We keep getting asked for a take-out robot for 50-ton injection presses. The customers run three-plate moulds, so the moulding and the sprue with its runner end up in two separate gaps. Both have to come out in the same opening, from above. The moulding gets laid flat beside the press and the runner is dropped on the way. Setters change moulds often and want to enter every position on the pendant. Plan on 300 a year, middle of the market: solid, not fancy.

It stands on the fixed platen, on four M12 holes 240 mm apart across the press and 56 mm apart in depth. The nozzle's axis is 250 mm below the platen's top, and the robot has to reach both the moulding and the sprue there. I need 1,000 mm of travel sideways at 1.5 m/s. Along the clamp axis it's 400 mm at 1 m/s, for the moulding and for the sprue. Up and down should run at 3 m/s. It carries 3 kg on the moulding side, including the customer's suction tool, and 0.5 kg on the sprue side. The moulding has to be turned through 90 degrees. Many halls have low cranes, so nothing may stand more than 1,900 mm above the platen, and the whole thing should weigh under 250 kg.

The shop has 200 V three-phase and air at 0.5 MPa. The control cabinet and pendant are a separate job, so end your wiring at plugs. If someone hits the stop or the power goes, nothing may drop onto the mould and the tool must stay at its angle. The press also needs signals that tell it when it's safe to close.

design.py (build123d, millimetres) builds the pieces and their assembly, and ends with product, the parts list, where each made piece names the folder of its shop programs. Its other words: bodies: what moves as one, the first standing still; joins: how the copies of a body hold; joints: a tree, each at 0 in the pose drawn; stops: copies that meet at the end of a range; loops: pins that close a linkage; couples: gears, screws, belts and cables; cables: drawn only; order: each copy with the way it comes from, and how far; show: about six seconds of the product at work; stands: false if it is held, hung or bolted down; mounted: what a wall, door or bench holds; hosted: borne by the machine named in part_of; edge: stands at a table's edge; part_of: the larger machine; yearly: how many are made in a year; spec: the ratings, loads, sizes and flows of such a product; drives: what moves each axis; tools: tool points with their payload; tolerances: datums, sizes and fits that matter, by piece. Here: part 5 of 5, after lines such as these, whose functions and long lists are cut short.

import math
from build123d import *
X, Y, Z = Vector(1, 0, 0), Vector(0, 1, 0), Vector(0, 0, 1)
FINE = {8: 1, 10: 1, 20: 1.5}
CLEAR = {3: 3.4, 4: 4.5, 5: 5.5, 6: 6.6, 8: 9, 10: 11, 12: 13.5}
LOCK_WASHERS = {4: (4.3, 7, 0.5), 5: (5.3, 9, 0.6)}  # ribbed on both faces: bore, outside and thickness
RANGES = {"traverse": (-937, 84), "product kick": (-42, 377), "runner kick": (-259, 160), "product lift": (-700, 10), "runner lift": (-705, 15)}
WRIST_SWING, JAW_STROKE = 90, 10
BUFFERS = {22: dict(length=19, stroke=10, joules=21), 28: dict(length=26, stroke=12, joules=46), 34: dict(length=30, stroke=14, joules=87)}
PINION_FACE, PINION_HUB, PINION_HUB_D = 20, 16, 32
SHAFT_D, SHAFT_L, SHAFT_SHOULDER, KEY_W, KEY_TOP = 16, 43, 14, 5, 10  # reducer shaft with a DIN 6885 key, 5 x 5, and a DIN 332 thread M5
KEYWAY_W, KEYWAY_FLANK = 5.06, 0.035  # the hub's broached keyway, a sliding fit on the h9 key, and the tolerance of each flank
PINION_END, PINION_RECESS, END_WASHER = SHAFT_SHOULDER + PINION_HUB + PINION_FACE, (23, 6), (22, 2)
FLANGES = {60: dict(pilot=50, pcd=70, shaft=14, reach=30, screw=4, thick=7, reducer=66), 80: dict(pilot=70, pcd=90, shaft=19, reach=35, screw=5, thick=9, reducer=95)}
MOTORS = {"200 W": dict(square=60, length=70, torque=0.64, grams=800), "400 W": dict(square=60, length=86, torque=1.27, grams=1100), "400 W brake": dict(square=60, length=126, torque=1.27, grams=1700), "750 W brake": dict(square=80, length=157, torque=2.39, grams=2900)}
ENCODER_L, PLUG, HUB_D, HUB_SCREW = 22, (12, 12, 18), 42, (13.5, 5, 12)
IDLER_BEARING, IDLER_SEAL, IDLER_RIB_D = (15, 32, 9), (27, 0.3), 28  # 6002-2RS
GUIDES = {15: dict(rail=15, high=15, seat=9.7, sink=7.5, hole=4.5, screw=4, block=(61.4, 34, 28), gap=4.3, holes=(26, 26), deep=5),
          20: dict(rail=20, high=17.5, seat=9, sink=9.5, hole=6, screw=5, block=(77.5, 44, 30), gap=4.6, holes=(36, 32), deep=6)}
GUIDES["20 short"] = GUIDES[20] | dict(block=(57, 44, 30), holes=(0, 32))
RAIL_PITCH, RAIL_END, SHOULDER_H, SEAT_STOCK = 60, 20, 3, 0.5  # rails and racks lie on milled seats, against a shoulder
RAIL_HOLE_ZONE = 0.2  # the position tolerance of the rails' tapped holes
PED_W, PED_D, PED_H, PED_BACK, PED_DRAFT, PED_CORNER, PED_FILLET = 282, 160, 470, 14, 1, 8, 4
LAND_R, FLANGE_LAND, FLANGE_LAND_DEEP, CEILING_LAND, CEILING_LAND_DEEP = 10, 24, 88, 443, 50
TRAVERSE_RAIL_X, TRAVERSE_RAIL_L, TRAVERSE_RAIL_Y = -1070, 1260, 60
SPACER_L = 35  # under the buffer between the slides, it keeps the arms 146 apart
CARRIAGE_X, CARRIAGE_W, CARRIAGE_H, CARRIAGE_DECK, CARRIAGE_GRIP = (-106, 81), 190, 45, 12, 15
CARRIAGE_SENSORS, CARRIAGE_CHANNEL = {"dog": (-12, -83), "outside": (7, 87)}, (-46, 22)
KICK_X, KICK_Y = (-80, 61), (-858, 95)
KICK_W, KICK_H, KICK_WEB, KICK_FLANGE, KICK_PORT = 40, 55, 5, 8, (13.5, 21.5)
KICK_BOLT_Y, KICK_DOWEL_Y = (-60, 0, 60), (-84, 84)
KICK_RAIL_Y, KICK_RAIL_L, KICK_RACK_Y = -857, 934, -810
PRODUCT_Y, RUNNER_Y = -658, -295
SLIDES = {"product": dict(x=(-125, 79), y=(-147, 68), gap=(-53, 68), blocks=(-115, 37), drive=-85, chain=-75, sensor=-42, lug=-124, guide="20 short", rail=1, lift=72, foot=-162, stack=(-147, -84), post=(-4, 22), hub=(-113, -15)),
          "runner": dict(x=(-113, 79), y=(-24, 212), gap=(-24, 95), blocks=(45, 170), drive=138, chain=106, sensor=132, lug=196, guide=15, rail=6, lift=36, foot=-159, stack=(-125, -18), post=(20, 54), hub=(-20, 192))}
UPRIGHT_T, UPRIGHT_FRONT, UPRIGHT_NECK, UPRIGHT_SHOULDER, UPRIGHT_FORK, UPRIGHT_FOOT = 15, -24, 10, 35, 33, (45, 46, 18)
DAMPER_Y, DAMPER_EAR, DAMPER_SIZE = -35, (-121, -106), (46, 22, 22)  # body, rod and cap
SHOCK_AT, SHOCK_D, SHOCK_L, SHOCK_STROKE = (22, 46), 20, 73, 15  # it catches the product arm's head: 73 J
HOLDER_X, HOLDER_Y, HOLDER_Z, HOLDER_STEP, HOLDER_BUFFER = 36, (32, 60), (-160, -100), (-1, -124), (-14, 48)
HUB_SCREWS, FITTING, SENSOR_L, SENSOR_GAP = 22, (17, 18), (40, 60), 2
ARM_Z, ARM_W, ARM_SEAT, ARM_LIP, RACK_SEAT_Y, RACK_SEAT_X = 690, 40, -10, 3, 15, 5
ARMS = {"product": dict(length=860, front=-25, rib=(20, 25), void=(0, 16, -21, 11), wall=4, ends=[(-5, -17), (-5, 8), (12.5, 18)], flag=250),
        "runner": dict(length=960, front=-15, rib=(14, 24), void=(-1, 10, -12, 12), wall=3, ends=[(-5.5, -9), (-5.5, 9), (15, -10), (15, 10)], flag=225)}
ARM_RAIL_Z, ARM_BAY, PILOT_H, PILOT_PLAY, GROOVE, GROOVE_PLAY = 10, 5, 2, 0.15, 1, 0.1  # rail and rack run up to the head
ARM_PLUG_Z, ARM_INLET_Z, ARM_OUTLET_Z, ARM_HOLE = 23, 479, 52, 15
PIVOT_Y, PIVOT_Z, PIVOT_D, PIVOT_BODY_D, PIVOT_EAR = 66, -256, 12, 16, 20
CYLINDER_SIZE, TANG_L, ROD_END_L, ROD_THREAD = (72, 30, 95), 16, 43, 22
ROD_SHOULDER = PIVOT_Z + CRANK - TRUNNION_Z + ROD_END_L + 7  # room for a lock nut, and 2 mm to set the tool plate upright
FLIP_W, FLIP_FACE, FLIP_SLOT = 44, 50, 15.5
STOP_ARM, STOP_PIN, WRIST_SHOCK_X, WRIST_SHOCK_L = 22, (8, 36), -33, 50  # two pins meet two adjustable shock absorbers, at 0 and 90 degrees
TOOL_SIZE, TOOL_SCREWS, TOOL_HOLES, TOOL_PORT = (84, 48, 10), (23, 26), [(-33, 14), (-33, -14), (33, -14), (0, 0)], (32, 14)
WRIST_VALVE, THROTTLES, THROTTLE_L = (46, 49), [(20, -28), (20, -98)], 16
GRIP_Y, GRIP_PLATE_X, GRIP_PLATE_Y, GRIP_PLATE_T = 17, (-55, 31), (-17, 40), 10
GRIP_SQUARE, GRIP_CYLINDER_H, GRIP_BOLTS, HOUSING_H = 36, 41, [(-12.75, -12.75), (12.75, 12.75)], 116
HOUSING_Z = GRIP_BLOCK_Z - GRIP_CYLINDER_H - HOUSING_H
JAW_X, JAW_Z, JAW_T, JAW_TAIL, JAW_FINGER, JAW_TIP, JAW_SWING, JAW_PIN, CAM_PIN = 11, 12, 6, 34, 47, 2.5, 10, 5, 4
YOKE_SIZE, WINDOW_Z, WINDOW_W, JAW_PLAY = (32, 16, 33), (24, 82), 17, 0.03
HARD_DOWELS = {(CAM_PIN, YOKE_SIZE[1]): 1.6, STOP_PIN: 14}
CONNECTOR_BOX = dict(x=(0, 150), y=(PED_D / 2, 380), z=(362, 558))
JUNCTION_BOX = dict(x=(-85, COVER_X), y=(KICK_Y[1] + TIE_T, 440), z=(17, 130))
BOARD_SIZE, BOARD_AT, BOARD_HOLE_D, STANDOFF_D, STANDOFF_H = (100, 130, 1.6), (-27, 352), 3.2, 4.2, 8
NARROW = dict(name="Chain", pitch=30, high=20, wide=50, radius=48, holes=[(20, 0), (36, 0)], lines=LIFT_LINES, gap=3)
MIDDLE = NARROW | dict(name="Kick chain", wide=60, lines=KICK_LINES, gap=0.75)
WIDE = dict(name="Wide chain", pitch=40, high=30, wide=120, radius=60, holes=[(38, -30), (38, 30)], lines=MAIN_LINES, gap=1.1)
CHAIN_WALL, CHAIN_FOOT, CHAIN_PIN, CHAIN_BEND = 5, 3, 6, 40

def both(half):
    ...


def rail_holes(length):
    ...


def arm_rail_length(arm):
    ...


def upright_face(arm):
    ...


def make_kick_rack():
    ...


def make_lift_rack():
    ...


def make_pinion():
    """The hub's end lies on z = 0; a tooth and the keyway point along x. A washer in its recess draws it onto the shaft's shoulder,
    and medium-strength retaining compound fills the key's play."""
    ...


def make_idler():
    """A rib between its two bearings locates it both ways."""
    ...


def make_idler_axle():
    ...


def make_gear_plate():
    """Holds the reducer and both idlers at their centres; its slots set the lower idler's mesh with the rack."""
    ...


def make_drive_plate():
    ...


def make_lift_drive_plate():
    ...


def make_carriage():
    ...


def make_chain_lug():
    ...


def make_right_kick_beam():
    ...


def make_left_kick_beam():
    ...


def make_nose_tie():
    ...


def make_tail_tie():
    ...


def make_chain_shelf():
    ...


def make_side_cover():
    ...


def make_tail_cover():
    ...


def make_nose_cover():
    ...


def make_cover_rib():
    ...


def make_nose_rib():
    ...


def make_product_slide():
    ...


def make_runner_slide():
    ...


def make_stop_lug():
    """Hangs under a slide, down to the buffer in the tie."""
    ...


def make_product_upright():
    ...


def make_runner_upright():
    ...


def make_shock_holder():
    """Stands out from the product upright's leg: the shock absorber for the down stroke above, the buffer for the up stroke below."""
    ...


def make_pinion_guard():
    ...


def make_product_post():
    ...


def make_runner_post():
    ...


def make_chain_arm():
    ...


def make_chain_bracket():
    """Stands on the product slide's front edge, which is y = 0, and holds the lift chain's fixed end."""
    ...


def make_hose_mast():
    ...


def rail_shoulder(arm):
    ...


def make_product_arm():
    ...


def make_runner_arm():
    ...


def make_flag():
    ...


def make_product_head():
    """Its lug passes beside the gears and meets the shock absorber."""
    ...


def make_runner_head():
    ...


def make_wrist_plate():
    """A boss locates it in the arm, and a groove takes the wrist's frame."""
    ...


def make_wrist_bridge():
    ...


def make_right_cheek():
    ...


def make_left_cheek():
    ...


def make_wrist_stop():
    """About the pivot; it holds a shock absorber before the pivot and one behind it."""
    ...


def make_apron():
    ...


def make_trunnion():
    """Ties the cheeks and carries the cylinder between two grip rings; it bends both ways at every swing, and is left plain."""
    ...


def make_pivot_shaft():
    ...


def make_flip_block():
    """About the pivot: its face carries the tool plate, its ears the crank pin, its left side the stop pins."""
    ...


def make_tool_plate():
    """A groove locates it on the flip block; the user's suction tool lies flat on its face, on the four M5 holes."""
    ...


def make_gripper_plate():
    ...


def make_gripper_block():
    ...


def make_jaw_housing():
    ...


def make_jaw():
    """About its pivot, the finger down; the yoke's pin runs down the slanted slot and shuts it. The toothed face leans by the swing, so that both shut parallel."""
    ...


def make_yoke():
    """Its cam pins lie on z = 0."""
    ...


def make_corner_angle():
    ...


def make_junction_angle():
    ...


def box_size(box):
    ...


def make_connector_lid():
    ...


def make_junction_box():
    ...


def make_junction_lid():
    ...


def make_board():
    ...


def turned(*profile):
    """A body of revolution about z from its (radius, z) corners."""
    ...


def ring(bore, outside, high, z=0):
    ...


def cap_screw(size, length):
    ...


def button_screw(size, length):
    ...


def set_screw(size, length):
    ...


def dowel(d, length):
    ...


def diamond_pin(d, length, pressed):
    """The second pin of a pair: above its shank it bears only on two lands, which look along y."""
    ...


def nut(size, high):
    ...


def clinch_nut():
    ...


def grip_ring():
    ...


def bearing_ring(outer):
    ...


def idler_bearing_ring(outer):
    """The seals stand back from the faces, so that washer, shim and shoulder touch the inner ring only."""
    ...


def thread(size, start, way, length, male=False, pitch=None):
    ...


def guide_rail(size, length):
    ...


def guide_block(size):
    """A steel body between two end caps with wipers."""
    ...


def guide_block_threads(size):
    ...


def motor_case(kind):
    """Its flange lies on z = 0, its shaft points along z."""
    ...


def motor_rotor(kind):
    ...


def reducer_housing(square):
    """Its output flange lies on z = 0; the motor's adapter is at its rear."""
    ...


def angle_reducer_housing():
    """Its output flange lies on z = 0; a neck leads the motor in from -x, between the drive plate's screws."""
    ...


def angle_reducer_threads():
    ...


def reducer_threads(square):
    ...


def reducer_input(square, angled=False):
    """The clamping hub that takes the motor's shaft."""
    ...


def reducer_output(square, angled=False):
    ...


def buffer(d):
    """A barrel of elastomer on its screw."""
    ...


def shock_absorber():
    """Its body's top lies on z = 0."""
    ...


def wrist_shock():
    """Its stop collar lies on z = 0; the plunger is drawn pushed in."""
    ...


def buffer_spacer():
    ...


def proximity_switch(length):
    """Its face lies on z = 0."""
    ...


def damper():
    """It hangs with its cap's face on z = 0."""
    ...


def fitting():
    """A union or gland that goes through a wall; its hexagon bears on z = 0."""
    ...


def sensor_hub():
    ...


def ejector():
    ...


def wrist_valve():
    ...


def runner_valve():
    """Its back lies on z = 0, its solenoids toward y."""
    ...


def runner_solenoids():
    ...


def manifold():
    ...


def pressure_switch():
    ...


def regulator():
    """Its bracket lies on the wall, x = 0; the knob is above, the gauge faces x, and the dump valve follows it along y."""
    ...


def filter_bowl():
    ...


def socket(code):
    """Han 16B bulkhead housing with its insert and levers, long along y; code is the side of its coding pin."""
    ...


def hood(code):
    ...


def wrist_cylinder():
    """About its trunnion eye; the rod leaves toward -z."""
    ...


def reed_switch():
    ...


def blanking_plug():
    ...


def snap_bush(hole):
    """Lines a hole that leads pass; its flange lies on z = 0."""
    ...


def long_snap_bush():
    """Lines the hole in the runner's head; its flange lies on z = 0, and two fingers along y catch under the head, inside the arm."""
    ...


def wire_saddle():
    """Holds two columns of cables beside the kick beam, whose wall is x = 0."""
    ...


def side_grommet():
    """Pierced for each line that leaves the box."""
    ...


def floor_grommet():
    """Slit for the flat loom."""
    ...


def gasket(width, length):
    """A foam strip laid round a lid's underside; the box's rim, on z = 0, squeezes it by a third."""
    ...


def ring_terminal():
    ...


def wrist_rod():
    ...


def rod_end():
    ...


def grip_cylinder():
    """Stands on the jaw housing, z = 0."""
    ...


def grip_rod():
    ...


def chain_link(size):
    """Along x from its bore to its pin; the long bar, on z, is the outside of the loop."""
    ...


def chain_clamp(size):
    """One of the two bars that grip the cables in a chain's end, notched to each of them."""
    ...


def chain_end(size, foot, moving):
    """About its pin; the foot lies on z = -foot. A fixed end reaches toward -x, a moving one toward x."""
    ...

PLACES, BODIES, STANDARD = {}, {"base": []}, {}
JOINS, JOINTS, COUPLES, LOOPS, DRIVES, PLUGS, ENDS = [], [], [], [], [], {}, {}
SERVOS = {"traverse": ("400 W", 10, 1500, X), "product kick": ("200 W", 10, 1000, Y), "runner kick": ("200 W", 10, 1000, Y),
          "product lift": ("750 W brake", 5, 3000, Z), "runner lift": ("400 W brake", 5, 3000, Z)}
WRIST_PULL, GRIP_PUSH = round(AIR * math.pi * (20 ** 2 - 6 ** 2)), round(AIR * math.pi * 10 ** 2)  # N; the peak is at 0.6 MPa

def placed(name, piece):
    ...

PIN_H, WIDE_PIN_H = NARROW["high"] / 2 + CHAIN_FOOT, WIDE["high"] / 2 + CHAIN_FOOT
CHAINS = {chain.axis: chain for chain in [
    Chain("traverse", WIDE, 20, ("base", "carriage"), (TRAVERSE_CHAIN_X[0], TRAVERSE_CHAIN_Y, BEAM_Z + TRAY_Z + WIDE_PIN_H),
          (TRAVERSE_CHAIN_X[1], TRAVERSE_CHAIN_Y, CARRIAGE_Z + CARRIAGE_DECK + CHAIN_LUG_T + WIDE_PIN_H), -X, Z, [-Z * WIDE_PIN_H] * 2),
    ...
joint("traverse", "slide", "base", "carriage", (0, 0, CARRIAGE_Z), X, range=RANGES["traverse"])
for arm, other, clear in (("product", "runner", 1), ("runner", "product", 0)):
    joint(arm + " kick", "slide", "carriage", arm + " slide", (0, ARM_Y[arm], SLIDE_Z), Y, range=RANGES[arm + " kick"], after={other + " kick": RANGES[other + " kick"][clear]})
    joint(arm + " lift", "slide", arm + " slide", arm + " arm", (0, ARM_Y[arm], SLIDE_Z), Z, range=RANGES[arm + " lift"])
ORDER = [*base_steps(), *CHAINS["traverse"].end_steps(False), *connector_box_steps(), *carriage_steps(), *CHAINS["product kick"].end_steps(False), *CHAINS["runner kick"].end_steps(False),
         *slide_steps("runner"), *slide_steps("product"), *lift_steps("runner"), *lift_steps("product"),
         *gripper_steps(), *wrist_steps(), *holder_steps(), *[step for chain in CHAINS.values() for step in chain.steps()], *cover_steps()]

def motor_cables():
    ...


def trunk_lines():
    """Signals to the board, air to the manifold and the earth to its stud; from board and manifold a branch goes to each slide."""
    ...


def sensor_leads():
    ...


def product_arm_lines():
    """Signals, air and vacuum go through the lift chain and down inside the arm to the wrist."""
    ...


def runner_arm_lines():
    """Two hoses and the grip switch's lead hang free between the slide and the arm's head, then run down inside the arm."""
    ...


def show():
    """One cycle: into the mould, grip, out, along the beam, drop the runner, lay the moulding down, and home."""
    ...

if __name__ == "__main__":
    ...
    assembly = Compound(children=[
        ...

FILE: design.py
        *placed("Corner angle", make_corner_angle()),  # Corner angle
        *placed("Connector lid", make_connector_lid()),  # Connector lid
        *placed("Carriage", make_carriage()),  # Carriage
        *placed("Pinion", make_pinion()),  # Pinion
        *placed("Drive plate", make_drive_plate()),  # Drive plate
        *placed("Chain lug", make_chain_lug()),  # Chain lug
        *placed("Left kick beam", make_left_kick_beam()),  # Left kick beam
        *placed("Right kick beam", make_right_kick_beam()),  # Right kick beam
        *placed("Kick rack", make_kick_rack()),  # Kick rack
        *placed("Chain shelf", make_chain_shelf()),  # Chain shelf
        *placed("Nose tie", make_nose_tie()),  # Nose tie
        *placed("Tail tie", make_tail_tie()),  # Tail tie
        *placed("Runner slide", make_runner_slide()),  # Runner slide
        *placed("Runner post", make_runner_post()),  # Runner post
        *placed("Stop lug", make_stop_lug()),  # Stop lug
        *placed("Chain arm", make_chain_arm()),  # Chain arm
        *placed("Hose mast", make_hose_mast()),  # Hose mast
        *placed("Product slide", make_product_slide()),  # Product slide
        *placed("Product post", make_product_post()),  # Product post
        *placed("Chain bracket", make_chain_bracket()),  # Chain bracket
        *placed("Lift rack", make_lift_rack()),  # Lift rack
        *placed("Runner arm", make_runner_arm()),  # Runner arm
        *placed("Flag", make_flag()),  # Flag
        *placed("Runner upright", make_runner_upright()),  # Runner upright
        *placed("Lift drive plate", make_lift_drive_plate()),  # Lift drive plate
        *placed("Gear plate", make_gear_plate()),  # Gear plate
        *placed("Idler axle", make_idler_axle()),  # Idler axle
        *placed("Idler", make_idler()),  # Idler
        *placed("Pinion guard", make_pinion_guard()),  # Pinion guard
        *placed("Runner head", make_runner_head()),  # Runner head
        *placed("Product arm", make_product_arm()),  # Product arm
        *placed("Product upright", make_product_upright()),  # Product upright
        *placed("Product head", make_product_head()),  # Product head
        *placed("Shock holder", make_shock_holder()),  # Shock holder
        *placed("Jaw housing", make_jaw_housing()),  # Jaw housing
        *placed("Yoke", make_yoke()),  # Yoke
        *placed("Jaw", make_jaw()),  # Jaw
        *placed("Gripper block", make_gripper_block()),  # Gripper block
        *placed("Gripper plate", make_gripper_plate()),  # Gripper plate
        *placed("Wrist plate", make_wrist_plate()),  # Wrist plate
        *placed("Flip block", make_flip_block()),  # Flip block
        *placed("Pivot shaft", make_pivot_shaft()),  # Pivot shaft
        *placed("Trunnion", make_trunnion()),  # Trunnion
        *placed("Left cheek", make_left_cheek()),  # Left cheek
        *placed("Right cheek", make_right_cheek()),  # Right cheek
        *placed("Wrist bridge", make_wrist_bridge()),  # Wrist bridge
        *placed("Apron", make_apron()),  # Apron
        *placed("Wrist stop", make_wrist_stop()),  # Wrist stop
        *placed("Tool plate", make_tool_plate()),  # Tool plate
        *placed("Junction box", make_junction_box()),  # Junction box
        *placed("Junction angle", make_junction_angle()),  # Junction angle
        *placed("Tail cover", make_tail_cover()),  # Tail cover
        *placed("Cover rib", make_cover_rib()),  # Cover rib
        *placed("Side cover", make_side_cover()),  # Side cover
        *placed("Nose cover", make_nose_cover()),  # Nose cover
        *placed("Nose rib", make_nose_rib()),  # Nose rib
        *placed("Board", make_board()),  # Board
        *placed("Junction lid", make_junction_lid()),  # Junction lid
        *placed("Platen screw", cap_screw(12, FLANGE_LAND)),  # Platen screw
        *placed("Traverse rail", guide_rail(20, TRAVERSE_RAIL_L)),  # Traverse rail
        *placed("Guide block 20", guide_block(20)),  # Guide block 20
        *placed("Guide block 20 short", guide_block("20 short")),  # Guide block 20 short
        *placed("Buffer 22", buffer(22)),  # Buffer 22
        *placed("Buffer 28", buffer(28)),  # Buffer 28
        *placed("Buffer 34", buffer(34)),  # Buffer 34
        *placed("Shock absorber", shock_absorber()),  # Shock absorber
        *placed("Wrist shock absorber", wrist_shock()),  # Wrist shock absorber
        *placed("Nut M20x1.5", nut(20, 10)),  # Nut M20x1.5
        *placed("Clinch nut", clinch_nut()),  # Clinch nut
        *placed("Insert M4", ring(4, 5, 8, -8)),  # Insert M4
        *placed("Wide chain cable clamp", chain_clamp(WIDE)),  # Wide chain cable clamp
        *placed("Wide chain fixed end", chain_end(WIDE, WIDE_PIN_H, False)),  # Wide chain fixed end
        *placed("Ring terminal", ring_terminal()),  # Ring terminal
        *placed("Nut M4", nut(4, 3.2)),  # Nut M4
        *placed("Snap bush 8", snap_bush(8)),  # Snap bush 8
        *placed("Socket", socket(-1)),  # Socket
        *placed("Motor socket", socket(1)),  # Motor socket
        *placed("Hood", hood(-1)),  # Hood
        *placed("Motor hood", hood(1)),  # Motor hood
        *placed("Connector gasket", gasket(*box_size(CONNECTOR_BOX)[1:])),  # Connector gasket
        *placed("Junction gasket", gasket(*box_size(JUNCTION_BOX)[:2])),  # Junction gasket
        *placed("Regulator", regulator()),  # Regulator
        *placed("Filter bowl", filter_bowl()),  # Filter bowl
        *placed("Pressure switch", pressure_switch()),  # Pressure switch
        *placed("Reducer 60 i10", reducer_housing(60)),  # Reducer 60 i10
        *placed("Reducer shaft 60 i10", reducer_output(60)),  # Reducer shaft 60 i10
        *placed("Reducer hub 60 i10", reducer_input(60)),  # Reducer hub 60 i10
        *placed("Reducer 60 i10 angled", angle_reducer_housing()),  # Reducer 60 i10 angled
        *placed("Reducer shaft 60 i10 angled", reducer_output(60, True)),  # Reducer shaft 60 i10 angled
        *placed("Reducer hub 60 i10 angled", reducer_input(60, True)),  # Reducer hub 60 i10 angled
        *placed("End washer", ring(CLEAR[5], *END_WASHER)),  # End washer
        *placed("Idler bearing outer ring", idler_bearing_ring(True)),  # Idler bearing outer ring
        *placed("Idler bearing inner ring", idler_bearing_ring(False)),  # Idler bearing inner ring
        *placed("Shim ring", ring(IDLER_BEARING[0] + 0.1, 21, PINION_FACE - 2 * IDLER_BEARING[2])),  # Shim ring
        *placed("Motor 400 W", motor_case("400 W")),  # Motor 400 W
        *placed("Rotor 400 W", motor_rotor("400 W")),  # Rotor 400 W
        *placed("Proximity switch 60", proximity_switch(60)),  # Proximity switch 60
        *placed("Nut M8x1", nut(8, 4)),  # Nut M8x1
        *placed("Kick rail", guide_rail(15, KICK_RAIL_L)),  # Kick rail
        *placed("Wire saddle", wire_saddle()),  # Wire saddle
        *placed("Guide block 15", guide_block(15)),  # Guide block 15
        *placed("Chain cable clamp", chain_clamp(NARROW)),  # Chain cable clamp
        *placed("Chain fixed end", chain_end(NARROW, PIN_H, False)),  # Chain fixed end
        *placed("Motor 200 W", motor_case("200 W")),  # Motor 200 W
        *placed("Rotor 200 W", motor_rotor("200 W")),  # Rotor 200 W
        *placed("Proximity switch 40", proximity_switch(40)),  # Proximity switch 40
        *placed("Sensor hub", sensor_hub()),  # Sensor hub
        *placed("Gripper valve", runner_valve()),  # Gripper valve
        *placed("Valve solenoids", runner_solenoids()),  # Valve solenoids
        *placed("Lead gland", fitting()),  # Lead gland
        *placed("Nut M10x1", nut(10, 5)),  # Nut M10x1
        *placed("Buffer spacer", buffer_spacer()),  # Buffer spacer
        *placed("Ejector", ejector()),  # Ejector
        *placed("Runner rail", guide_rail(15, arm_rail_length("runner"))),  # Runner rail
        *placed("Reducer 60 i5", reducer_housing(60)),  # Reducer 60 i5
        *placed("Reducer shaft 60 i5", reducer_output(60)),  # Reducer shaft 60 i5
        *placed("Reducer hub 60 i5", reducer_input(60)),  # Reducer hub 60 i5
        *placed("Motor 400 W brake", motor_case("400 W brake")),  # Motor 400 W brake
        *placed("Rotor 400 W brake", motor_rotor("400 W brake")),  # Rotor 400 W brake
        *placed("Union", fitting()),  # Union
        *placed("Snap bush 15", snap_bush(15)),  # Snap bush 15
        *placed("Long snap bush 15", long_snap_bush()),  # Long snap bush 15
        *placed("Product rail", guide_rail(20, arm_rail_length("product"))),  # Product rail
        *placed("Reducer 80 i5", reducer_housing(80)),  # Reducer 80 i5
        *placed("Reducer shaft 80 i5", reducer_output(80)),  # Reducer shaft 80 i5
        *placed("Reducer hub 80 i5", reducer_input(80)),  # Reducer hub 80 i5
        *placed("Motor 750 W brake", motor_case("750 W brake")),  # Motor 750 W brake
        *placed("Rotor 750 W brake", motor_rotor("750 W brake")),  # Rotor 750 W brake
        *placed("Blanking plug", blanking_plug()),  # Blanking plug
        *placed("Grip cylinder", grip_cylinder()),  # Grip cylinder
        *placed("Grip piston rod", grip_rod()),  # Grip piston rod
        *placed("Damper", damper()),  # Damper
        *placed("Wrist cylinder", wrist_cylinder()),  # Wrist cylinder
        *placed("Wrist piston rod", wrist_rod()),  # Wrist piston rod
        *placed("Reed switch", reed_switch()),  # Reed switch
        *placed("Speed controller", turned((0, 0), (6, 0), (6, THROTTLE_L - 6), (4.5, THROTTLE_L - 6), (4.5, THROTTLE_L), (0, THROTTLE_L))),  # Speed controller
        *placed("Nut M10", nut(10, 5)),  # Nut M10
        *placed("Rod end", rod_end()),  # Rod end
        *placed("Grip ring", grip_ring()),  # Grip ring
        *placed("Bearing outer ring", bearing_ring(True)),  # Bearing outer ring
        *placed("Bearing inner ring", bearing_ring(False)),  # Bearing inner ring
        *placed("Wrist valve", wrist_valve()),  # Wrist valve
        *placed("Wide chain moving end", chain_end(WIDE, WIDE_PIN_H, True)),  # Wide chain moving end
        *placed("Wide chain link", chain_link(WIDE)),  # Wide chain link
        *placed("Chain moving end", chain_end(NARROW, PIN_H, True)),  # Chain moving end
        *placed("Chain link", chain_link(NARROW)),  # Chain link
        *placed("Kick chain fixed end", chain_end(MIDDLE, PIN_H, False)),  # Kick chain fixed end
        *placed("Kick chain moving end", chain_end(MIDDLE, PIN_H, True)),  # Kick chain moving end
        *placed("Kick chain link", chain_link(MIDDLE)),  # Kick chain link
        *placed("Kick chain cable clamp", chain_clamp(MIDDLE)),  # Kick chain cable clamp
        *placed("Standoff", ring(3, STANDOFF_D, STANDOFF_H)),  # Standoff
        *placed("Side grommet", side_grommet()),  # Side grommet
        *placed("Floor grommet", floor_grommet()),  # Floor grommet
        *placed("Snap bush 10", snap_bush(10)),  # Snap bush 10
        *placed("Air manifold", manifold()),  # Air manifold
        *placed("Lock washer M4", ring(*LOCK_WASHERS[4])),  # Lock washer M4
        *placed("Lock washer M5", ring(*LOCK_WASHERS[5])),  # Lock washer M5
        *placed("Button screw M3x6", button_screw(3, 6)),  # Button screw M3x6
        *placed("Button screw M4x8", button_screw(4, 8)),  # Button screw M4x8
        *placed("Button screw M4x10", button_screw(4, 10)),  # Button screw M4x10
        *placed("Button screw M4x16", button_screw(4, 16)),  # Button screw M4x16
        *placed("Button screw M4x25", button_screw(4, 25)),  # Button screw M4x25
        *placed("Button screw M5x8", button_screw(5, 8)),  # Button screw M5x8
        *placed("Button screw M5x12", button_screw(5, 12)),  # Button screw M5x12
        *placed("Dowel 3x12", dowel(3, 12)),  # Dowel 3x12
        *placed("Dowel 4x16", dowel(4, 16)),  # Dowel 4x16
        *placed("Dowel 4x20", dowel(4, 20)),  # Dowel 4x20
        *placed("Dowel 5x36", dowel(5, 36)),  # Dowel 5x36
        *placed("Dowel 6x20", dowel(6, 20)),  # Dowel 6x20
        *placed("Dowel 8x28", dowel(8, 28)),  # Dowel 8x28
        *placed("Dowel 8x32", dowel(8, 32)),  # Dowel 8x32
        *placed("Dowel 8x36", dowel(8, 36)),  # Dowel 8x36
        *placed("Dowel 10x24", dowel(10, 24)),  # Dowel 10x24
        *placed("Dowel 10x40", dowel(10, 40)),  # Dowel 10x40
        *placed("Diamond pin 6", diamond_pin(6, 20, 12)),  # Diamond pin 6
        *placed("Diamond pin 8", diamond_pin(8, 32, 16)),  # Diamond pin 8
        *placed("Screw M3x12", cap_screw(3, 12)),  # Screw M3x12
        *placed("Screw M3x20", cap_screw(3, 20)),  # Screw M3x20
        *placed("Screw M4x10", cap_screw(4, 10)),  # Screw M4x10
        *placed("Screw M4x12", cap_screw(4, 12)),  # Screw M4x12
        *placed("Screw M4x16", cap_screw(4, 16)),  # Screw M4x16
        *placed("Screw M4x20", cap_screw(4, 20)),  # Screw M4x20
        *placed("Screw M4x25", cap_screw(4, 25)),  # Screw M4x25
        *placed("Screw M4x30", cap_screw(4, 30)),  # Screw M4x30
        *placed("Screw M4x50", cap_screw(4, 50)),  # Screw M4x50
        *placed("Screw M5x8", cap_screw(5, 8)),  # Screw M5x8
        *placed("Screw M5x10", cap_screw(5, 10)),  # Screw M5x10
        *placed("Screw M5x12", cap_screw(5, 12)),  # Screw M5x12
        *placed("Screw M5x16", cap_screw(5, 16)),  # Screw M5x16
        *placed("Screw M5x20", cap_screw(5, 20)),  # Screw M5x20
        *placed("Screw M5x25", cap_screw(5, 25)),  # Screw M5x25
        *placed("Screw M5x40", cap_screw(5, 40)),  # Screw M5x40
        *placed("Screw M5x60", cap_screw(5, 60)),  # Screw M5x60
        *placed("Screw M6x25", cap_screw(6, 25)),  # Screw M6x25
        *placed("Screw M6x30", cap_screw(6, 30)),  # Screw M6x30
        *placed("Screw M8x25", cap_screw(8, 25)),  # Screw M8x25
        *placed("Screw M8x30", cap_screw(8, 30)),  # Screw M8x30
        *placed("Screw M8x70", cap_screw(8, 70)),  # Screw M8x70
        *placed("Screw M10x40", cap_screw(10, 40)),  # Screw M10x40
        *placed("Screw M12x45", cap_screw(12, 45)),  # Screw M12x45
        *placed("Set screw M5x6", set_screw(5, 6)),  # Set screw M5x6
        *placed("Set screw M5x8", set_screw(5, 8)),  # Set screw M5x8
    ])


def made(material, finish, *names):
    return {name: {"folder": name.lower().replace(" ", "_"), "material": material, "finish": finish} for name in names}


def fine_threads(name, size, *starts, length):
    """An anodised piece with fine threads along z."""
    return {name: made("aluminium 6061-T6", SILVER, name)[name] | {"threads": [thread(size, start, Z, length, pitch=FINE[size]) for start in starts]}}


def unit(name, finish, grams, material="steel", threads=()):
    return {"bought": name, "finish": finish, "material": material, "grams": grams, **({"threads": list(threads)} if threads else {})}


def servo_pieces():
    pieces = {}
    for axis, (kind, ratio, _, _) in SERVOS.items():
        square, grams, angled = MOTORS[kind]["square"], MOTORS[kind]["grams"], axis == "product kick"
        motor = f"AC servo motor 200 V {kind.replace('brake', 'with 24 V brake')}, 3000 rpm rated and 6000 at most, 17-bit absolute encoder"
        reducer, size = f"{'right-angle hypoid' if angled else 'planetary'} reducer size 60, {ratio}:1, for a {square} mm flange", f"{square} i{ratio}" + " angled" * angled
        pieces |= {f"Motor {kind}": unit(motor, "black paint", round(0.75 * grams), "aluminium"), f"Rotor {kind}": unit(motor, "steel", round(0.25 * grams)),
                   f"Reducer {size}": unit(reducer, "dark grey paint", 700 if square == 60 and not angled else 1000, "aluminium", angle_reducer_threads() if angled else reducer_threads(square)),
                   f"Reducer shaft {size}": unit(reducer, "steel", 170, threads=[thread(5, (0, 0, SHAFT_L), -Z, 12.5)]),
                   f"Reducer hub {size}": unit(reducer, "steel", 120, threads=[thread(4, (HUB_SCREW[0], -0.75, HUB_SCREW[2] - FLANGES[square]["reducer"]), -Y, 12)])}
    return pieces


def rail_seat(seat, shoulder, holes):
    """A rail's tapped holes are cut in the set-up of its seat, and held to their places over the whole length."""
    return {"general": "ISO 2768-mK", "datums": [list(seat), list(shoulder)], "features": [{"at": list(hole), "position": RAIL_HOLE_ZONE} for hole in holes]}


def tolerances():
    keyway = [{"at": [KEY_TOP - 1, y, PINION_HUB], "place": KEYWAY_FLANK} for y in both(KEYWAY_W / 2)]
    beam = rail_seat((0, KICK_Y[0] / 2, KICK_H), (0, KICK_DOWEL_Y[0], KICK_FLANGE / 2), [(0, KICK_RAIL_Y + s, KICK_H - KICK_FLANGE / 2) for s in rail_holes(KICK_RAIL_L)])
    arms = {arm.capitalize() + " arm": rail_seat((ARM_SEAT, SLIDES[arm]["rail"], ARM_RAIL_Z), (ARM_SEAT - SHOULDER_H / 2, rail_shoulder(arm), ARM_RAIL_Z),
                                                 [(ARM_SEAT + 2, SLIDES[arm]["rail"], ARM_RAIL_Z + s) for s in rail_holes(arm_rail_length(arm))]) for arm in ARMS}
    return {"Pinion": {"general": "ISO 2768-mK", "features": keyway}, "Left kick beam": beam, "Right kick beam": beam, **arms}


WHITE, SILVER, BLACKENED, GLOSS = "#e9e8e2 paint", "aluminium", "blackened steel", "#f4f2f4 plastic"
GUIDE = {size: f"profile rail guide size {g['rail']}" for size, g in GUIDES.items()}
PINNED_GUIDE = GUIDE[20] + ", its short blocks with dowel holes"
WRIST_CYLINDER, GRIP_CYLINDER = "flat air cylinder 40 x 50 with two meter-out speed controllers and two reed switches 24 V", "compact air cylinder 20 x 10 with reed switch 24 V"
AIR_SET = "filter-regulator G1/4 with gauge, second outlet and 3/2 dump valve 24 V 2 W"
SIGNAL_HAN, MOTOR_HAN = (f"heavy-duty connector size 16B, coded, {insert}" for insert in ("72 contacts and earth, 250 V 10 A", "32 contacts and earth, 500 V 16 A"))
TOOL_FACE_Y = PRODUCT_Y + PIVOT_Y - FLIP_FACE - TOOL_SIZE[2]
VALVE_BANK = "5/2 double solenoid valve 24 V 1 W on its sub-base"


def chain_pieces(size, grams):
    name = f"cable chain {size['wide'] - 2 * CHAIN_WALL} x {size['high'] - 4}, R{size['radius']}"
    return {f"{size['name']} {part}": unit(name, "black plastic", grams / 12 if part == "cable clamp" else grams, "PA6") for part in ("link", "fixed end", "moving end", "cable clamp")}


product = {
    "name": "Five-axis servo take-out robot",
    "yearly": 300,
    "pieces": {
        **made("cast iron", WHITE, "Pedestal"),
        **made("mild steel S235", WHITE, "Foot plate", "Beam tube", "Web", "Beam rib", "Keel", "Heel", "Rail bed", "End plate", "Stop plate", "Corner angle", "Junction angle"),
        **made("steel DC01", WHITE, "Chain tray", "Chain shelf", "Connector box", "Connector lid", "Junction box", "Junction lid"),
        **made("steel DC01", "#1d1d20 paint", "Pinion guard"),
        **made("mild steel S235", BLACKENED, "Stop block", "Dog"),
        **made("mild steel S235", "zinc steel", "Flag"),
        **made("steel C45", BLACKENED, "Idler axle"),
        **made("alloy steel 42CrMo4", BLACKENED, "Traverse rack", "Kick rack", "Lift rack"),
        **made("alloy steel 42CrMo4", "steel", "Pinion", "Idler"),
        **made("alloy steel 42CrMo4", "zinc steel", "Product head"),
        **made("stainless steel 303", "stainless steel", "Trunnion", "Pivot shaft"),
        **made("stainless steel 420", "stainless steel", "Jaw"),
        **made("aluminium 6063-T6", SILVER, "Left kick beam", "Right kick beam", "Product arm", "Runner arm"),
        **made("aluminium 6061-T6", SILVER, "Chain lug", "Drive plate", "Lift drive plate", "Nose tie", "Tail tie", "Runner upright", "Product post", "Runner post", "Gear plate",
               "Wrist plate", "Wrist bridge", "Left cheek", "Right cheek", "Wrist stop", "Apron", "Flip block", "Tool plate", "Gripper plate", "Gripper block", "Yoke"),
        **made("aluminium 6061-T6", "#1d1d20 paint", "Product slide", "Runner slide", "Stop lug", "Chain arm", "Jaw housing"),
        **made("structural steel S355", "zinc steel", "Chain bracket", "Hose mast", "Runner head"),
        **made("ABS", GLOSS, "End cap", "Cap rib", "Side cover", "Tail cover", "Nose cover", "Cover rib", "Nose rib"),
        **made("FR4", "green plastic", "Board"),
        **fine_threads("Carriage", 8, *[(*p, 0) for p in CARRIAGE_SENSORS.values()], length=CARRIAGE_DECK),
        **fine_threads("Product upright", 10, (upright_face("product") - UPRIGHT_T / 2, DAMPER_Y, DAMPER_EAR[0]), length=DAMPER_EAR[1] - DAMPER_EAR[0]),
        **fine_threads("Shock holder", SHOCK_D, (*SHOCK_AT, HOLDER_STEP[1]), length=HOLDER_Z[1] - HOLDER_STEP[1]),
        **servo_pieces(), **STANDARD,
        "Platen screw": {**unit("hexagon socket cap screw M12, class 12.9, its length to suit the press", BLACKENED, 55, threads=[thread(12, (0, 0, 0), -Z, FLANGE_LAND, True)]),
                         "hosted": True},
        "Insert M4": {"bought": "INSERT M4x8"}, "Standoff": {"bought": "STANDOFF M3x8"}, "Clinch nut": {"bought": "CLINCH M4"},
        "Nut M4": {"bought": "ISO4032 M4"}, "Nut M10": {"bought": "ISO4035 M10"}, "Nut M8x1": {"bought": "ISO4035 M8x1"}, "Nut M10x1": {"bought": "ISO4035 M10x1"}, "Nut M20x1.5": {"bought": "ISO4035 M20x1.5"},
        "Bearing outer ring": {"bought": "BEARING 6901"}, "Bearing inner ring": {"bought": "BEARING 6901"},
        "Idler bearing outer ring": {"bought": "BEARING 6002"}, "Idler bearing inner ring": {"bought": "BEARING 6002"},
        "Grip ring": unit("grip ring 12 x 1.5, a spring steel retaining clip for a shaft without a groove", BLACKENED, 2.2),
        "Shim ring": unit("supporting ring DIN 988, 15 x 21 x 2", "steel", 2.5), "End washer": unit("shaft end washer 5.5 x 22 x 2, hardened", BLACKENED, 5.5),
        **{f"Lock washer M{size}": unit(f"ribbed lock washer {bore} x {outside} x {thick}", BLACKENED, grams) for (size, (bore, outside, thick)), grams in zip(LOCK_WASHERS.items(), (0.1, 0.2))},
        **{f"Dowel {d}x{length}": unit(f"hardened dowel pin DIN 6325, {d} m6 x {length}, 60 HRC", "steel", grams) for (d, length), grams in HARD_DOWELS.items()},
        "Diamond pin 6": unit("diamond locating pin 6 m6 x 20, hardened", "steel", 4), "Diamond pin 8": unit("diamond locating pin 8 m6 x 32, hardened", "steel", 11),
        "Traverse rail": unit(GUIDE[20], "steel", 2780), "Product rail": unit(PINNED_GUIDE, "steel", 1880), "Guide block 20": unit(GUIDE[20], "steel", 300, threads=guide_block_threads(20)),
        "Guide block 20 short": unit(PINNED_GUIDE, "steel", 220, threads=guide_block_threads("20 short")),
        "Kick rail": unit(GUIDE[15], "steel", 1330), "Runner rail": unit(GUIDE[15], "steel", 1360), "Guide block 15": unit(GUIDE[15], "steel", 180, threads=guide_block_threads(15)),
        **{f"Buffer {d}": unit(f"profile buffer {d} x {b['length']} on an M6 screw, stroke {b['stroke']}, {b['joules']} J in an emergency", "black rubber", round(d * d / 40), threads=[thread(6, (0, 0, 0), -Z, 9, True)])
           for d, b in BUFFERS.items()},
        "Shock absorber": unit("hydraulic shock absorber M20 x 1.5, stroke 15, 100 J in an emergency", "nickel", 150, threads=[thread(SHOCK_D, (0, 0, 0), -Z, SHOCK_L, True, FINE[SHOCK_D])]),
        "Wrist shock absorber": unit("hydraulic shock absorber M10 x 1 with stop collar, stroke 7, 7 J", BLACKENED, 25, threads=[thread(10, (0, 0, 0), Z, WRIST_SHOCK_L, True, FINE[10])]),
        "Buffer spacer": unit("hexagon spacer M6 x 35, male and female", "zinc steel", 22, threads=[thread(6, (0, 0, 0), -Z, 9, True), thread(6, (0, 0, SPACER_L), -Z, 12)]),
        "Damper": unit("shock absorber M10 x 1", BLACKENED, 30, threads=[thread(10, (0, 0, sum(DAMPER_SIZE)), -Z, DAMPER_SIZE[0], True, FINE[10])]),
        **{name: unit(kind, "brass", 15, "brass", [thread(10, (0, 0, 0), -Z, FITTING[0], True, 1)])
           for name, kind in (("Union", "bulkhead union M10 x 1, push-in at both ends, for 4 mm hose"), ("Lead gland", "cable gland M10 x 1"))},
        **{f"Proximity switch {length}": unit(f"inductive proximity switch M8 x {length}, 4 mm range, 24 V PNP", "nickel", 15, "brass", [thread(8, (0, 0, 0), Z, length - 4, True, 1)]) for length in SENSOR_L},
        "Sensor hub": unit("sensor and valve hub, 8 ports, 24 V", "black plastic", 25, "PA6"),
        "Ejector": unit("vacuum ejector with through port, check valve, valve and vacuum switch 24 V 1 W", "white plastic", 90, "PBT-GF30"),
        "Wrist valve": unit("5/3 closed-centre double solenoid valve 24 V 1 W with switch inputs", "black plastic", 70, "aluminium"),
        "Gripper valve": unit(VALVE_BANK, SILVER, 150, "aluminium"), "Valve solenoids": unit(VALVE_BANK, "black plastic", 140, "PBT-GF30"),
        "Air manifold": unit("air manifold, one inlet and two outlets", SILVER, 80, "aluminium"),
        "Regulator": unit(AIR_SET, "#2a2a2c paint", 420, "aluminium"), "Filter bowl": unit(AIR_SET, SILVER, 50, "aluminium"),
        "Pressure switch": unit("pressure switch 1 MPa, 24 V", "dark grey plastic", 90, "PBT-GF30"),
        "Socket": unit(SIGNAL_HAN, "grey paint", 210, "aluminium"), "Hood": unit(SIGNAL_HAN, "dark grey paint", 290, "aluminium"),
        "Motor socket": unit(MOTOR_HAN, "grey paint", 210, "aluminium"), "Motor hood": unit(MOTOR_HAN, "dark grey paint", 290, "aluminium"),
        **{name + " gasket": unit("self-adhesive EPDM foam strip 8 x 3, cut to length", "black rubber", 4, "foam") for name in ("Connector", "Junction")},
        "Blanking plug": unit("blanking plug 15", "black rubber", 2, "rubber"),
        **{f"Snap bush {hole}": unit(f"snap bush for a {hole} mm hole", "black plastic", 0.5, "PA6") for hole in (8, 10, ARM_HOLE)},
        "Long snap bush 15": unit("snap bush for a 15 mm hole in a wall of 8", "black plastic", 0.8, "PA6"),
        "Ring terminal": unit("ring terminal M4 for a 2.5 mm2 earth wire", "tin", 1, "copper"), "Wire saddle": unit("locking wire saddle 18 x 43, a screw-on cable clamp", "black plastic", 3, "PA6"),
        "Side grommet": unit("membrane cable entry grommet 134 x 59", "black rubber", 30, "rubber"), "Floor grommet": unit("slit cable entry grommet 24 x 116", "black rubber", 8, "rubber"),
        "Wrist cylinder": unit(WRIST_CYLINDER, "#eeeee8 paint", 520, "aluminium"), "Reed switch": unit(WRIST_CYLINDER, "black plastic", 0.5, "PA6"), "Speed controller": unit(WRIST_CYLINDER, "nickel", 10, "brass"),
        "Wrist piston rod": unit(WRIST_CYLINDER, "chrome", 110, threads=[thread(10, (0, 0, ROD_SHOULDER), -Z, ROD_THREAD, True)]),
        "Rod end": unit("rod end PHS10", "zinc steel", 70, threads=[thread(10, (0, 0, ROD_END_L), -Z, 21)]),
        "Grip cylinder": unit(GRIP_CYLINDER, "#55565a paint", 95, "aluminium"),
        "Grip piston rod": unit(GRIP_CYLINDER, "chrome", 45, threads=[thread(6, (0, 0, JAW_Z + JAW_TAIL + YOKE_SIZE[2] - 5 - HOUSING_H), -Z, 9, True)]),
        **chain_pieces(NARROW, 12), **chain_pieces(MIDDLE, 15), **chain_pieces(WIDE, 36),
    },
    "tolerances": tolerances(),
    "bodies": BODIES,
    "joins": JOINS,
    "joints": JOINTS,
    "stops": [{"joint": axis, "at": RANGES.get(axis, (0, WRIST_SWING))[end], "between": pair} for (axis, end), pair in ENDS.items()],
    "loops": LOOPS,
    "couples": COUPLES,
    "drives": DRIVES,
    "tools": [{"on": "Tool plate-1", "at": [0, TOOL_FACE_Y, ARM_Z + PIVOT_Z], "payload_kg": 3},
              {"on": "Jaw housing-1", "at": [0, RUNNER_Y + GRIP_Y, ARM_Z + HOUSING_Z + JAW_Z - JAW_FINGER], "payload_kg": 0.5}],
    # Supply: the control cabinet, which stands by itself, takes 3 x 200 V, 3 kVA, and plugs into the two sockets under the connector box.
    #   The motor connector (32 contacts of 16 A) and the signal connector (72 of 10 A) differ in insert and coding, and cannot be swapped.
    #   Motor rail, 200 V, from five servo amplifiers through the motor connector, one 1.5 mm2 cable (16 A) each: traverse 400 W (2.6 A, 8 A peak),
    #     each kick 200 W (1.5 A, 5 A peak), product lift 750 W (4.8 A, 15 A peak), runner lift 400 W (2.6 A, 8 A peak). Each cable's earth core earths its motor.
    #   Earth: 2.5 mm2 from the motor connector's earth contact to the connector box's stud, and as a wire of its own through the traverse chain
    #     to the junction box's stud. It passes no signal plug.
    #   Brake rail, 24 V 1 A, from two brake outputs of the amplifiers: two more cores in each lift motor's cable.
    #   Encoder rail, 5 V 1 A, from the amplifiers through the signal connector: one screened cable to each of the five encoders.
    #   Signal rail, 24 V 2 A, through the signal connector and the trunk cable to the fuse on the board. The board passes the carriage's two switches and,
    #     by one cable to each slide's hub, the kick home, arm-up, wrist, vacuum and grip switches; it drives two wrist coils, two gripper coils and
    #     the vacuum valve (40 mA each). The pressure switch and the dump valve (80 mA) go straight to the signal connector.
    #   Zones: the outside switch is on along the tray's cam only, and frees the press. A dog within the cam marks a release place;
    #     a dog without it is overtravel, 5 mm past either end of the stroke, and stops the drives.
    #   The stop button on the pendant opens the cabinet's safety relay. That cuts the motor rail, which shorts the motors' windings to brake them,
    #     lets both lift brakes close, and drops the dump valve and the wrist's and gripper's coils; the wrist's closed centre then holds the tool where it is.
    #   Air, 0.5 MPa: red hose, filter-regulator, dump valve, 8 mm main line, manifold, a 6 mm branch to each slide, 4 mm hoses to the tools
    "cables": motor_cables() + trunk_lines() + sensor_leads() + product_arm_lines() + runner_arm_lines(),
    "order": ORDER,
    "show": show(),
    "stands": False,
    "mounted": ["Pedestal-1"],
    "part_of": "injection moulding press",
    "edge": [0, -1, PED_D / 2],
    "spec": {"grams": 200000,
             "volts": 200, "watts": 1950,
             "work": [{"drive": "wrist rod", "by": "fluid", "out": "wrist", "travel": WRIST_SWING, "newtons": 3000, "rated": WRIST_PULL},  # 3 kg at 100 mm
                      {"drive": "jaws", "by": "fluid", "out": "right jaw", "travel": JAW_SWING, "newtons": 1900, "rated": GRIP_PUSH}]},  # 40 N at the tips
}
